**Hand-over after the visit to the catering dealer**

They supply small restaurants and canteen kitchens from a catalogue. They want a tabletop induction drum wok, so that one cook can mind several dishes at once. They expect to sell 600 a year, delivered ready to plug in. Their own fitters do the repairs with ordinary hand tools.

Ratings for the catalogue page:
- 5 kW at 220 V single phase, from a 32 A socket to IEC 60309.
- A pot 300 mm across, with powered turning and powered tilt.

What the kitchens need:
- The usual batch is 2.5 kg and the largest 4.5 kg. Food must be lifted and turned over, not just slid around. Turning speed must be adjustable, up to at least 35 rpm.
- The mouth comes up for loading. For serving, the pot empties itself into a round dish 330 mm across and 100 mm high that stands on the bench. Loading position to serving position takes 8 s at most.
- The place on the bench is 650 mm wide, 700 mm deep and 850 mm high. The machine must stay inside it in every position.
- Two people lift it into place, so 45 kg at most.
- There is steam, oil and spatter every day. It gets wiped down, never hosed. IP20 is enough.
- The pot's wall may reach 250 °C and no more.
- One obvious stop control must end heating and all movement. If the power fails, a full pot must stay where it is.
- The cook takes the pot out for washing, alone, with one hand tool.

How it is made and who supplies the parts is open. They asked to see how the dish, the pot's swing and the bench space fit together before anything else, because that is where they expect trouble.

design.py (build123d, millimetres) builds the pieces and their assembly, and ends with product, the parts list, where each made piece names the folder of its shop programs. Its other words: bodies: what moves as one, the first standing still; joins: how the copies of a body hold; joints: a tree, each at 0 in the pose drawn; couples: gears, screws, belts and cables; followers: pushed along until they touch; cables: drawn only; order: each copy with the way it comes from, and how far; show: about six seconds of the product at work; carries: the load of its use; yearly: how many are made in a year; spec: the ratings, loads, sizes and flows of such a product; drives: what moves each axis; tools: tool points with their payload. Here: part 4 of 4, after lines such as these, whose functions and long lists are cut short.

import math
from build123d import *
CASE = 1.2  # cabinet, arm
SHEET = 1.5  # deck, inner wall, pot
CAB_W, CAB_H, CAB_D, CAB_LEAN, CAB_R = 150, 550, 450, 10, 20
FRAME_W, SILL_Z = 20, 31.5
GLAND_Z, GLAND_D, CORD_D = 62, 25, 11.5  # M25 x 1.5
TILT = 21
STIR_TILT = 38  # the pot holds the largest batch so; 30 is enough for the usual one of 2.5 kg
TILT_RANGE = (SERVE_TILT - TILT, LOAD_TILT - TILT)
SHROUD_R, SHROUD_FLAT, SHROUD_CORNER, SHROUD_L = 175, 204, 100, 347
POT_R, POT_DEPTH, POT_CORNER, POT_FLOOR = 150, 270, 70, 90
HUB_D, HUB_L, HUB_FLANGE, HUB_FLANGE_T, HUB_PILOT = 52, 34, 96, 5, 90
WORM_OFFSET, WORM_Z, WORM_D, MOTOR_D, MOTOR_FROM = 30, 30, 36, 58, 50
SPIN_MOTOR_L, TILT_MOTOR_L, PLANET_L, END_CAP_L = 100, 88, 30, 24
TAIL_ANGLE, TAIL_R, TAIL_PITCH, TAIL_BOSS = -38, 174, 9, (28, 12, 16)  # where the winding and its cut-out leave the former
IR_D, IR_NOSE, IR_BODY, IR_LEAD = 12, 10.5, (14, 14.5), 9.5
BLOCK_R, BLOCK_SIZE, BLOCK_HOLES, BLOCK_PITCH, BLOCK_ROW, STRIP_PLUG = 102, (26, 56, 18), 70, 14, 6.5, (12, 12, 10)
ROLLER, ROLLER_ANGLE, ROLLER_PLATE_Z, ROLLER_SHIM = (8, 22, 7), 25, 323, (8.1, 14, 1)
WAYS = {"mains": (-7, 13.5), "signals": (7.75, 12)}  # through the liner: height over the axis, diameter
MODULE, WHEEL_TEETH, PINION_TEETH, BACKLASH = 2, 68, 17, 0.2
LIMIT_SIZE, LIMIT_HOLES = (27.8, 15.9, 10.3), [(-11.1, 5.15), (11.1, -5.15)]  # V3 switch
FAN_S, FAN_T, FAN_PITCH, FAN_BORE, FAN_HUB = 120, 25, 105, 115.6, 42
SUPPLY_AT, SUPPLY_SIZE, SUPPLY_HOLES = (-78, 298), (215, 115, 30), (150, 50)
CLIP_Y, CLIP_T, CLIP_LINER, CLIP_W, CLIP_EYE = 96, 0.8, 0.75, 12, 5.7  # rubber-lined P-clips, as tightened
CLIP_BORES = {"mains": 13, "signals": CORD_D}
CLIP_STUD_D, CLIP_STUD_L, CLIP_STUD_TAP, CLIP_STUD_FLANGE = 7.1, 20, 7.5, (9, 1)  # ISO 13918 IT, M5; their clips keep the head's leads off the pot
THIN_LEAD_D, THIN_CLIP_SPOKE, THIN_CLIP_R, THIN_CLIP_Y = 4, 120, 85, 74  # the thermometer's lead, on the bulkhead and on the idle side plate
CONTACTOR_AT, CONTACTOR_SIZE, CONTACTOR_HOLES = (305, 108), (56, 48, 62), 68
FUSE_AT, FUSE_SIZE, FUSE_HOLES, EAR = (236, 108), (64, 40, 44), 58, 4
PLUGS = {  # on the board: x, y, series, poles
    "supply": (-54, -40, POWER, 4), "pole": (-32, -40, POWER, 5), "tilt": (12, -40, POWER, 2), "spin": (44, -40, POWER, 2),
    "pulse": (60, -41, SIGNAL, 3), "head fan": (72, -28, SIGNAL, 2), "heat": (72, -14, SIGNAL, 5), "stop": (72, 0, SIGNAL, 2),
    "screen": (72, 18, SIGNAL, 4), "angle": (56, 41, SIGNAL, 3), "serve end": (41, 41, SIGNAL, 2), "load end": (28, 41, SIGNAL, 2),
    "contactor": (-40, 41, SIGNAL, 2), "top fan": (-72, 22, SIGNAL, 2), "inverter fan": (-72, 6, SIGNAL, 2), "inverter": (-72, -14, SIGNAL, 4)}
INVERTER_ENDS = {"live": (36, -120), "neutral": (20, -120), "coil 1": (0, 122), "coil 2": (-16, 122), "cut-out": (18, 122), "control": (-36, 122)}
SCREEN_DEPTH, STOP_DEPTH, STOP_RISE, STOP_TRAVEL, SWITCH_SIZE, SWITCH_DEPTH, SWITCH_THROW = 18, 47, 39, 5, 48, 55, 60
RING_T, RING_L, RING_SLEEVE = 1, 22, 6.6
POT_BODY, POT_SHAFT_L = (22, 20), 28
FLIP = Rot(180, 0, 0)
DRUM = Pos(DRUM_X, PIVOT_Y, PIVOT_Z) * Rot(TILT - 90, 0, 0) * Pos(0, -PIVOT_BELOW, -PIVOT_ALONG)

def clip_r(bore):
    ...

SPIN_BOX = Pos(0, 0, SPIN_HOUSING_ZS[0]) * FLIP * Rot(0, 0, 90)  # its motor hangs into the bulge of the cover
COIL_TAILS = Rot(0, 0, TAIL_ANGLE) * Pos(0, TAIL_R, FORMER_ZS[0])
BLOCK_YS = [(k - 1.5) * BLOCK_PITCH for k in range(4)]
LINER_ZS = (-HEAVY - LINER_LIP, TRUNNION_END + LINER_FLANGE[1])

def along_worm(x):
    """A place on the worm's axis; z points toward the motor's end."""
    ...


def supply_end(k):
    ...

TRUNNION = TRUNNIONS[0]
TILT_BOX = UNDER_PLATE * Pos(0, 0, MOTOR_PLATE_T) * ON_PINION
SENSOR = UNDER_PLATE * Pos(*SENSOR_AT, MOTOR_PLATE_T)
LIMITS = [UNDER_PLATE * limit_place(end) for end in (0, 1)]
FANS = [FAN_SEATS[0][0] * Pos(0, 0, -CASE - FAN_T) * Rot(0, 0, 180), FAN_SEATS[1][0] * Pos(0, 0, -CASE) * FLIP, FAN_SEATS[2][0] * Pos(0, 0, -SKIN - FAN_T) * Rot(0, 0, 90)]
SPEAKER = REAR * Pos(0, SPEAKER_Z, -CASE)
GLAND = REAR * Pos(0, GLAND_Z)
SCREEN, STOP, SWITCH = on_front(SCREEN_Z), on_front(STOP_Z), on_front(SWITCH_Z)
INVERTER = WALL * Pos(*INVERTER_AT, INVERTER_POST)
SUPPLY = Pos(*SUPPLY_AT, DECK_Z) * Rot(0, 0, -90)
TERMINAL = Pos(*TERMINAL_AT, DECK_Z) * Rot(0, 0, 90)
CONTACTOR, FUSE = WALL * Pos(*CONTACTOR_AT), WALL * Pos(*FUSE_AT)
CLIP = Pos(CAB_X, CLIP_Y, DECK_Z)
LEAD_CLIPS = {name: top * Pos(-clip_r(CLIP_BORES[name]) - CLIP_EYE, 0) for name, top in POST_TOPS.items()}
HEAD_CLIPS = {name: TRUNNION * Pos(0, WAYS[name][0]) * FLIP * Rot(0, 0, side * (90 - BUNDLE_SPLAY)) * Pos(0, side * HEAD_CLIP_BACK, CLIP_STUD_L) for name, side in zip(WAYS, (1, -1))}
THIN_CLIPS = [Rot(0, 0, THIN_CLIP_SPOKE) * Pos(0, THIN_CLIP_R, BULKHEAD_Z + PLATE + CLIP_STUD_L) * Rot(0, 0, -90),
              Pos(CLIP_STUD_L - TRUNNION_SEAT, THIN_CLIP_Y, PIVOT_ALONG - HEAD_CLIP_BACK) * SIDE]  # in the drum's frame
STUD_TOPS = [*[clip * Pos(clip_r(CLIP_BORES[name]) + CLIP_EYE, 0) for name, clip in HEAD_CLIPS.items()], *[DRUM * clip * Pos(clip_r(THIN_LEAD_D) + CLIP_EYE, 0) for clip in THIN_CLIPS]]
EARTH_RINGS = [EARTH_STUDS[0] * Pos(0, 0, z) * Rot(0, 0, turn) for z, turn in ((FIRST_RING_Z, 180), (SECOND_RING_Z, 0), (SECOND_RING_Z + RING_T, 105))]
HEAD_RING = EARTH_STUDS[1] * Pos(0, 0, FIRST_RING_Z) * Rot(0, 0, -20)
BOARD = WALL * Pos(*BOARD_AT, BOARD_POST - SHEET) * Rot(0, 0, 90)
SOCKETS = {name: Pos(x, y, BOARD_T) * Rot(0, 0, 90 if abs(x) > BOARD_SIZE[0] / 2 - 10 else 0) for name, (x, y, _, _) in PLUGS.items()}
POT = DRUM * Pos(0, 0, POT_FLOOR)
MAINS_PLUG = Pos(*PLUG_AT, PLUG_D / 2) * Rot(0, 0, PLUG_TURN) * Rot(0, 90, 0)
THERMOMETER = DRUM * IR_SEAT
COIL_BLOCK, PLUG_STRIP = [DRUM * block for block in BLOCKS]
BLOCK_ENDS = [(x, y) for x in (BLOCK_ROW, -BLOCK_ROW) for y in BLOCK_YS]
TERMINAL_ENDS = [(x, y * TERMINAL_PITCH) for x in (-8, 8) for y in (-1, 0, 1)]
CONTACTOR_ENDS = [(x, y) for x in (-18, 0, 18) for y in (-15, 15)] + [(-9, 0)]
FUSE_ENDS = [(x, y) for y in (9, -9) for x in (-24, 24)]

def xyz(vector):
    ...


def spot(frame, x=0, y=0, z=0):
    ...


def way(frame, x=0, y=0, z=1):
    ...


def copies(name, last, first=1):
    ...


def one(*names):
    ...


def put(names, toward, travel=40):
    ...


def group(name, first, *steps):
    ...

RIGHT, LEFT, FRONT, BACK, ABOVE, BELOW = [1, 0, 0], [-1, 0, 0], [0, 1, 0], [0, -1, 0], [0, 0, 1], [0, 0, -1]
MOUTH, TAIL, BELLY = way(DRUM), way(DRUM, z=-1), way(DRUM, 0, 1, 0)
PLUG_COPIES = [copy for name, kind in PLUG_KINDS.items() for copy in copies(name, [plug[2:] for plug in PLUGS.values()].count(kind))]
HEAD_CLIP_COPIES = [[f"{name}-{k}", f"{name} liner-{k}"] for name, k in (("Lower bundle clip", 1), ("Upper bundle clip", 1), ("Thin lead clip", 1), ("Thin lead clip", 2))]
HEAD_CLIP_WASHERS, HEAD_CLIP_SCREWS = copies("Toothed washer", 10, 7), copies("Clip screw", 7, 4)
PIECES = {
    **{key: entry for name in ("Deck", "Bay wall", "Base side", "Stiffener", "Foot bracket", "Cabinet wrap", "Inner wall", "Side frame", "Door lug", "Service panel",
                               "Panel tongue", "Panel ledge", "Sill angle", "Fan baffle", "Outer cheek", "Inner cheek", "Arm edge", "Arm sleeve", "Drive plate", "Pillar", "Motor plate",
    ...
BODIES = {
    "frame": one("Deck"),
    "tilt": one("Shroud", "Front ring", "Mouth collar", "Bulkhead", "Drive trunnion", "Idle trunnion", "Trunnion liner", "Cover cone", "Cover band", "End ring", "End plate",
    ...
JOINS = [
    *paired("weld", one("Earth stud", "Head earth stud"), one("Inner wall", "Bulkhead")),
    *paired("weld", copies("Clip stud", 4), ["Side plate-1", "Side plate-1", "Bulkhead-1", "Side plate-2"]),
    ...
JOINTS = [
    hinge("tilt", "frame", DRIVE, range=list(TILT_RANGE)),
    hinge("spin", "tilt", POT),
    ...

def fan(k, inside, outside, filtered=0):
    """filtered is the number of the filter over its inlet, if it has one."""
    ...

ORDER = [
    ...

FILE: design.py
    group("baffle", one("Fan baffle"), *fan(2, FRONT, BACK)), put(["@baffle"], RIGHT, CAB_W), put(copies("Gear nut", 2), RIGHT),
    put(copies("Inverter post", 4), RIGHT), put(one("Inverter heat sink", "Inverter board"), RIGHT, CAB_W), put(copies("Inverter screw", 4), RIGHT),
    group("board", one("Controller"), put(PLUG_COPIES, RIGHT)), put(["@board"], RIGHT, CAB_W), put(copies("Board screw", 6), RIGHT),
    # The leads are drawn through the liner, connected through the shroud's mouth, and clipped
    put(copies("Clip post", 2), RIGHT), put(one("Coil lead clip", "Coil lead clip liner"), RIGHT, CAB_W), put(["Cord clip-2", "Cord clip liner-2"], RIGHT, CAB_W),
    put(copies("Toothed washer", 6, 5), RIGHT, CAB_W), put(copies("Clip screw", 3, 2), RIGHT, CAB_W),
    *[{"put": names, "path": [way(top, z=40), way(DRUM, z=SHROUD_L)]}
      for top, clip, washer, screw in zip(STUD_TOPS, HEAD_CLIP_COPIES, HEAD_CLIP_WASHERS, HEAD_CLIP_SCREWS) for names in (clip, [washer], [screw])],
    # The guard goes on last; the leads are laid in its slots as it is lowered
    put(one("Terminal guard"), MOUTH, SHROUD_L), put(copies("Guard screw", 2), MOUTH),
    # Pot and service panel
    group("drum", one("Pot"), put(one("Pot hub"), TAIL), {"put": one("Stirrer"), "path": [way(POT, -5, 0, 5), way(POT, z=POT_DEPTH)]}), put(["@drum"], MOUTH, POT_DEPTH + HUB_L),
    group("cap", one("Pot cap"), put(one("Cap gasket"), TAIL)), *[put([name], MOUTH, POT_DEPTH) for name in ("@cap", *one("Cap seal", "Cap screw"))],
    group("door", one("Service panel"), put(copies("Panel tongue", 2), LEFT), put(one("Rating plate"), RIGHT)),
    {"put": ["@door"], "turn": {"at": [-CASE, FRAME_W, 0], "axis": BELOW, "angle": 6}, "path": [[2, 14, 0], [60, 0, 0]]},
    put(copies("Panel screw", 2), RIGHT), put(one("Warning label"), BACK),
]


def bent(d, bends, body="frame"):
    """The way of a cable along its corners, which it rounds at more than three diameters."""
    points, through = [Vector(*point) for point in bends], []
    for k, point in enumerate(points):
        ways = [(b - a).normalized() for a, b in zip(points[max(k - 1, 0) : k + 1], points[max(k, 1) : k + 2])]
        cut = BEND * d * math.tan(math.radians(ways[0].get_angle(ways[-1])) / 2)
        ends = [(point - ways[0] * cut, ways[0]), (point + ways[-1] * cut, ways[-1])] if cut > 0.5 else [(point, ways[0])]
        through += [[body, xyz(at), xyz(heading)] for at, heading in ends]
    return through


def between(d, start, end, bends, body="frame"):
    """The way between two terminals, each a frame whose z points out of it; on the head the corners are given in the drum's frame."""
    bends = [spot(DRUM, *point) for point in bends] if body == "tilt" else bends
    return bent(d, [spot(start), spot(start, z=STRAIGHT * d), *bends, spot(end, z=STRAIGHT * d), spot(end)], body)


def lead(d, finish, start, end, *bends, body="frame"):
    return {"d": d, "finish": finish, "through": between(d, start, end, bends, body)}


def bundle(name):
    """Frames along a bundle, with z along it and y upward in the liner: from its clip, round a free loop, through the liner, and back through the head's clip."""
    rise = clip_r(CLIP_BORES[name])
    clip, inner = LEAD_CLIPS[name] * Pos(0, 0, rise), TRUNNION * Pos(0, WAYS[name][0], -CLIP_STUD_L - rise)
    points = [(HEAD_CLIPS[name] * Pos(0, 0, rise)).position, inner.position, Vector(clip.position.X, inner.position.Y, inner.position.Z),
              Vector(clip.position.X, inner.position.Y, clip.position.Z), clip.position - Vector(0, CLIP_W, 0)]
    heading, upward = (points[0] - points[1]).normalized(), Vector(*way(TRUNNION, 0, 1, 0))
    frames = [Plane(inner.position + heading * BUNDLE_RUN, upward.cross(heading), heading).location]
    for corner, before, radius in zip(points[1:], points[2:], (CLIP_STUD_L + rise + LINER_ZS[0], *BUNDLE_BENDS)):
        frames.append(Plane(corner + heading * radius, upward.cross(heading), heading).location)
        turned = (corner - before).normalized()
        heading, upward = turned, upward.rotate(Axis((0, 0, 0), heading.cross(turned)), 90)
        frames.append(Plane(corner - heading * radius, upward.cross(heading), heading).location)
    return [Plane(points[-1], upward.cross(heading), heading).location, *frames[::-1]]


def to_head(d, finish, start, end, name, lane, in_cabinet=(), in_head=()):
    """A lead in one of the two bundles; lane is its place in that. The loop before the liner takes up the tilt."""
    frames = [frame * Pos(*lane) for frame in bundle(name)]
    looped = [["frame" if k < 3 else "tilt", spot(frame), way(frame)] for k, frame in enumerate(frames[1:-1])]
    return {"d": d, "finish": finish, "through": between(d, start, frames[0] * FLIP, in_cabinet) + looped + between(d, frames[-1] * Pos(0, 0, -STRAIGHT * d), end, in_head, "tilt")}


def well(frame, size, ends, k):
    return frame * Pos(*ends[k], size[2] - 1)


def plug(name):
    return BOARD * SOCKETS[name] * Pos(0, 0, PLUGS[name][2][2])


def sleeve(ring):
    return ring * Pos(RING_L, 0, RING_SLEEVE / 2 + 0.1) * Rot(0, 90, 0)


BEND, STRAIGHT, BUNDLE_BENDS = 3.3, 4.5, (46, 22)  # in diameters; a bundle's radii in its loop and before the cabinet's clip
BUNDLE_RUN = 55  # from the trunnion's axis to where its leads part in the head

LIVE, NEUTRAL, EARTH, GREY, BLACK = "brown plastic", "blue plastic", "green plastic", "grey plastic", "black rubber"
MAINS = [TERMINAL * Pos(2 * x, y, 9) * Rot(0, math.copysign(90, x), 0) for x, y in TERMINAL_ENDS]  # live, neutral and earth in, and the same out
POLES = [well(CONTACTOR, CONTACTOR_SIZE, CONTACTOR_ENDS, k) for k in range(7)]
FUSED = [well(FUSE, FUSE_SIZE, FUSE_ENDS, k) for k in range(4)]
SWITCHED = [SWITCH * Pos(x, y, -SWITCH_DEPTH) * FLIP for y in (-12, 12) for x in (12, -12)]
STOPPED = [STOP * Pos(x, -12, -STOP_DEPTH) * FLIP for x in (8, -8)]  # the stop button's mains contact
SUPPLIED = [SUPPLY * Pos(SUPPLY_SIZE[0] / 2 - 8.5, supply_end(k), SUPPLY_SIZE[2] - 13) for k in range(9)]
INVERTED = {name: INVERTER * Pos(*at) for name, at in INVERTER_ENDS.items()}
FAN_LEADS = [fan * Pos(0, -FAN_S / 2, 4) * Rot(90, 0, 0) for fan in FANS]
TILT_LEAD = TILT_BOX * along_worm(MOTOR_FROM + PLANET_L + TILT_MOTOR_L - 14) * Rot(0, -90, 0) * Pos(0, 0, MOTOR_D / 2 - 1)
SPIN_LEADS = [DRUM * SPIN_BOX * along_worm(MOTOR_FROM + SPIN_MOTOR_L - back) * Rot(90, 0, 0) * Pos(0, 0, MOTOR_D / 2 - 1) for back in (12, 20)]
LIMIT_TABS = [place * Pos(LIMIT_SIZE[0] / 2 + 8, 4.5) * Rot(0, 90, 0) for place in LIMITS]
SCREEN_SOCKETS = [SCREEN * Pos(-25, y, -SCREEN_DEPTH) * FLIP for y in (30, 60)]
COIL_WELLS = [well(COIL_BLOCK, BLOCK_SIZE, BLOCK_ENDS, k) for k in range(8)]  # four from the cabinet, four to the coil
TAILS = [DRUM * COIL_TAILS * Pos(k * TAIL_PITCH, 0) * FLIP for k in (-1, 0, 1)]
STRIP_WELLS = [PLUG_STRIP * Pos(-BLOCK_ROW, y, BLOCK_SIZE[2] - 1) for y in BLOCK_YS]
STRIP_PLUGS = [PLUG_STRIP * Pos(BLOCK_SIZE[0] / 2 + STRIP_PLUG[0], y, BLOCK_SIZE[2] / 2) * Rot(0, 90, 0) for y in BLOCK_YS]
IR_SOCKET = THERMOMETER * Pos(0, -IR_BODY[0] / 2, -IR_LEAD) * Rot(90, 0, 0)

# Mains, 220 V, at most 26 A: plug, cord 3 x 4 mm2, gland, clip, terminal, main switch (both poles), 32 A fuse in the live core, contactor, inverter; all in 4 mm2.
#   The earth goes from the terminal to a stud of its own; from there the head's stud and the supply's case are earthed.
#   Arm, service panel and motor cover are bare metal and earthed by their screws. The pot is cookware as on an induction hob:
#   the coil's potting, 3.5 mm of mica and 5.5 mm of air are reinforced insulation, so it needs no earth brush.
# Coil, 20 kHz, 5 kW: from the inverter by two litz leads to the head's ceramic terminal, and on by the coil's tails.
#   Its thermal cut-out stops the inverter by a lead of its own, whatever the controller does. The inverter takes its power setting and gives its faults on "inverter".
# 24 V, 14.6 A: from the supply, which hangs on a 6 A fuse behind the main one and before the contactor, to the controller's "supply" plug (2 x 2 pins, 1.25 mm2 each).
#   Motor rail, 8.5 A, 13.5 A peak: from "pole" (2 x 2 pins, 1.25 mm2 each, 20 A) through the contactor's third pole and back, and through a 10 A blade fuse.
#   Tilt motor (3.5 A, 5.5 A peak): two reversing relays and a MOSFET, "tilt". The head needs a fraction of that, so the controller stops and backs off at 1.8 A.
#   Each relay's coil is fed through its limit switch, on "serve end" and "load end".
#   Spin motor (5 A, 8 A peak): a MOSFET, "spin". Both worms stand still without power, so there is no brake.
#   Contactor coil (0.17 A): switched on "contactor", and fed through the stop button on "stop", which so cuts heat and both motors.
#   Three fans (0.16 A each) on their own plugs. The stop button's second contact cuts the supply's live lead behind the 6 A fuse, and so stops them and the supply's own fan. Touch screen (0.2 A, serial) on "screen"; it drives the loudspeaker.
#   Thermometer (0.02 A) on "heat", whose five poles keep the plugs of the 5 V sensors off it; the controller holds the pot's black band at 250 C at most, and heats only while the pot turns.
# 5 V, 0.5 A: the controller's converter. Potentiometer on "angle", the spin motor's Hall pulse on "pulse".
# All leads to and in the head are fine-stranded, in silicone for 180 C; the signal leads are screened, and have a way of their own in the liner.
#   Both bundles are clipped behind their bend in the head, and the thermometer's lead twice, so that none can reach the pot.
#   Spin motor, pulse, head fan and thermometer plug into the head's strip, which is reached through the mouth with the pot off.
# The cord and the grey and black cables, but for the litz leads, have two to four cores, and each is drawn as one lead to one of its terminals
# Cable ties, and the plugs at the cabinet's motor, fans and sensors, are left out
CABLES = [
    {"d": CORD_D, "finish": BLACK, "through": bent(CORD_D, [
        spot(MAINS[1]), spot(CLIP, 0, 8, clip_r(CORD_D)), spot(CLIP, 0, -26, clip_r(CORD_D)), spot(GLAND, z=-24), spot(GLAND, z=48), (-167, -121, 35), (-215, -177, 20),
        *[(*at, CORD_D / 2) for at in ((-256, -248), (-283, -304), (-328, -356), (-382, -403), (-490, -474))], spot(MAINS_PLUG, z=-30), spot(MAINS_PLUG)])},
    to_head(6, BLACK, INVERTED["coil 1"], COIL_WELLS[3], "mains", (0, -3.2)),
    to_head(6, BLACK, INVERTED["coil 2"], COIL_WELLS[2], "mains", (0, 3.2), [(-38, 125, 334)]),
    to_head(3, GREY, INVERTED["cut-out"], COIL_WELLS[1], "mains", (-4.4, 0), [], [(112, 54, 77)]),
    to_head(4, EARTH, sleeve(EARTH_RINGS[2]), sleeve(HEAD_RING), "mains", (4.4, 0), [(-140, 124, 205), (-121, 120, 304), (-74, 132, 338)]),
    to_head(5, BLACK, plug("spin"), STRIP_WELLS[3], "signals", (3, 0), [(-55, 138, 498)], [(136, 2, 58)]),
    to_head(4, GREY, plug("pulse"), STRIP_WELLS[2], "signals", (0, 3.7), [(-87, 140, 502)]),
    to_head(4, GREY, plug("head fan"), STRIP_WELLS[1], "signals", (-3.7, 0), [(-66, 139, 511)]),
    to_head(4, GREY, plug("heat"), STRIP_WELLS[0], "signals", (0, -3.7), [(-51, 140, 509)], [(129, 27, 66)]),
    lead(6, BLACK, COIL_WELLS[7], TAILS[2], body="tilt"),
    lead(6, BLACK, COIL_WELLS[6], TAILS[1], body="tilt"),
    lead(3, GREY, COIL_WELLS[5], TAILS[0], (91, 105, 78), body="tilt"),
    lead(5, BLACK, STRIP_PLUGS[3], SPIN_LEADS[0], (68, -86, 10), (49, 13, -22), (36, 72, -37), body="tilt"),
    lead(4, GREY, STRIP_PLUGS[2], SPIN_LEADS[1], (60, -78, 7), (55, -27, -15), (36, 90, -51), body="tilt"),
    lead(4, GREY, STRIP_PLUGS[1], FAN_LEADS[2], (57, -81, 7), (70, -32, -57), body="tilt"),
    lead(THIN_LEAD_D, GREY, STRIP_PLUGS[0], IR_SOCKET, *[spot(clip, 0, side * STRAIGHT * THIN_LEAD_D, clip_r(THIN_LEAD_D)) for clip in THIN_CLIPS for side in (-1, 1)], body="tilt"),
    lead(4, EARTH, MAINS[5], sleeve(EARTH_RINGS[0]), (-115, 162, 38), (-121, 132, 39), (-125, 116, 40)),
    lead(4, LIVE, MAINS[3], SWITCHED[1], (-61, 190, 53), (-61, 212, 67), (-62, 292, 85)),
    lead(4, NEUTRAL, MAINS[4], SWITCHED[0], (-89, 189, 55), (-91, 205, 63), (-81, 315, 86)),
    lead(4, LIVE, SWITCHED[3], FUSED[1], (-75, 298, 118)),
    lead(4, NEUTRAL, SWITCHED[2], POLES[5], (-76, 346, 124), (-74, 342, 124)),
    lead(4, LIVE, FUSED[0], POLES[3], (-69, 235, 119), (-69, 286, 122)),
    lead(4, LIVE, POLES[2], INVERTED["live"], (-63, 256, 88), (-54, 179, 80)),
    lead(4, NEUTRAL, POLES[4], INVERTED["neutral"], (-49, 218, 84), (-44, 182, 81)),
    lead(2.5, LIVE, FUSED[0] * Pos(-2.8, 0), FUSED[2]),
    lead(2.5, LIVE, FUSED[3], STOPPED[0], (-95, 238, 112)),
    lead(2.5, LIVE, STOPPED[1], SUPPLIED[2], (-84, 240, 113), (-103, 220, 73)),
    lead(2.5, NEUTRAL, POLES[5] * Pos(-2, -2), SUPPLIED[1], (-76, 291, 97), (-96, 247, 79), (-114, 208, 63)),
    lead(2.5, EARTH, sleeve(EARTH_RINGS[1]), SUPPLIED[0], (-135, 187, 58)),
    lead(6, BLACK, SUPPLIED[5] * Pos(0, 4.75, 8), plug("supply"), (-77, 207, 117), (-80, 220, 181), (-86, 214, 296), (-90, 174, 343)),
    lead(6, BLACK, POLES[0] * Pos(0, 15), plug("pole"), (-53, 270, 149), (-43, 241, 219), (-41, 211, 287), (-56, 189, 325)),
    lead(4, GREY, POLES[6], plug("contactor"), (-43, 273, 162), (-19, 239, 233), (-14, 196, 303), (-31, 149, 345), (-103, 59, 397)),
    lead(5, BLACK, TILT_LEAD, plug("tilt"), (-106, 223, 304), (-101, 167, 398), (-100, 145, 435)),
    lead(4, GREY, SENSOR * Pos(0, 0, POT_BODY[1]), plug("angle"), (-23, 228, 460), (-35, 180, 470), (-86, 90, 489)),
    lead(4, GREY, LIMIT_TABS[0], plug("serve end"), (-99, 250, 321), (-98, 217, 318), (-104, 119, 415), (-108, 67, 467)),
    lead(4, GREY, LIMIT_TABS[1], plug("load end"), (-98, 244, 506), (-98, 210, 516), (-97, 110, 488), (-103, 64, 472)),
    lead(4, GREY, STOP * Pos(0, 0, -STOP_DEPTH) * FLIP, plug("stop"), (-47, 310, 313), (-18, 252, 386), (-40, 190, 438), (-50, 176, 449)),
    lead(4, GREY, SCREEN_SOCKETS[1], plug("screen"), (-68, 216, 518), (-78, 168, 531), (-104, 95, 516)),
    lead(4, GREY, SCREEN_SOCKETS[0], SPEAKER * Pos(24, 0, -21) * FLIP, (-46, 288, 440), (-35, 132, 407), (-33, 36, 384)),
    lead(4, GREY, FAN_LEADS[0], plug("top fan"), (-95, 38, 530), (-100, 48, 486), (-107, 65, 406)),
    lead(4, GREY, FAN_LEADS[1], plug("inverter fan"), (-75, 189, 304), (-99, 119, 349), (-103, 108, 356)),
    lead(4, GREY, INVERTED["control"], plug("inverter"), (-56, 83, 335), (-95, 102, 359)),
]

product = {
    "name": "Tabletop induction drum wok, 5 kW",
    "yearly": 600,
    "pieces": PIECES,
    "bodies": BODIES,
    "joins": JOINS,
    "joints": JOINTS,
    "couples": [
        {"follows": "pinion", "drive": "tilt", "ratio": -WHEEL_TEETH / PINION_TEETH, "between": one("Pinion shaft", "Tilt wheel")},
        {"follows": "angle sensor", "drive": "tilt", "ratio": -WHEEL_TEETH / PINION_TEETH, "between": one("Sensor gear", "Tilt wheel")},
        *[{"follows": f"{side} roller", "drive": "spin", "friction": True, "ratio": -(POT_R + SHEET) / (ROLLER[1] / 2), "between": [roller, "Pot-1"]}
          for side, roller in zip(("right", "left"), copies("Roller", 2))],
    ],
    "followers": [{"joint": f"{end} switch", "between": [lever, "Stop pin-1"], "toward": -1} for end, lever in zip(("serve", "load"), copies("Limit lever", 2))],
    "drives": [
        # 22 N m and 10 rpm through 4:1 at 95 %. The "brake" is the self-locking worm, which holds the head without power
        {"joint": "tilt", "by": one("Tilt gearbox", "Tilt output"), "rated": 84, "peak": 130, "speed": 15, "brake": True},
        {"joint": "spin", "by": one("Spin gearbox", "Spin output"), "rated": 11, "peak": 18, "speed": 240},
    ],
    "tools": [{"on": "Pot-1", "at": spot(POT, 0, POT_R - 40, POT_DEPTH / 2), "payload_kg": 4.5}],
    "carries": [{"on": ["Pot-1"], "newtons": 45}],  # the largest batch
    "cables": CABLES,
    "order": ORDER,
    "show": [
        {"move": {"tilt": TILT_RANGE[1]}, "seconds": 0.8},
        {"move": {"tilt": STIR_TILT - TILT, "spin": 180}, "seconds": 0.6},
        {"move": {"spin": 720, "top fan": 1440, "inverter fan": 1440, "head fan": 1440}, "seconds": 2, "steady": True},
        {"move": {"tilt": TILT_RANGE[0], "spin": 1080}, "seconds": 2},
        {"move": {"tilt": 0}, "seconds": 1.2},
    ],
    "spec": {"grams": 36000, "volts": 220, "watts": 5000, "ip": 20, "hot": {"Pot-1": 250}},
}
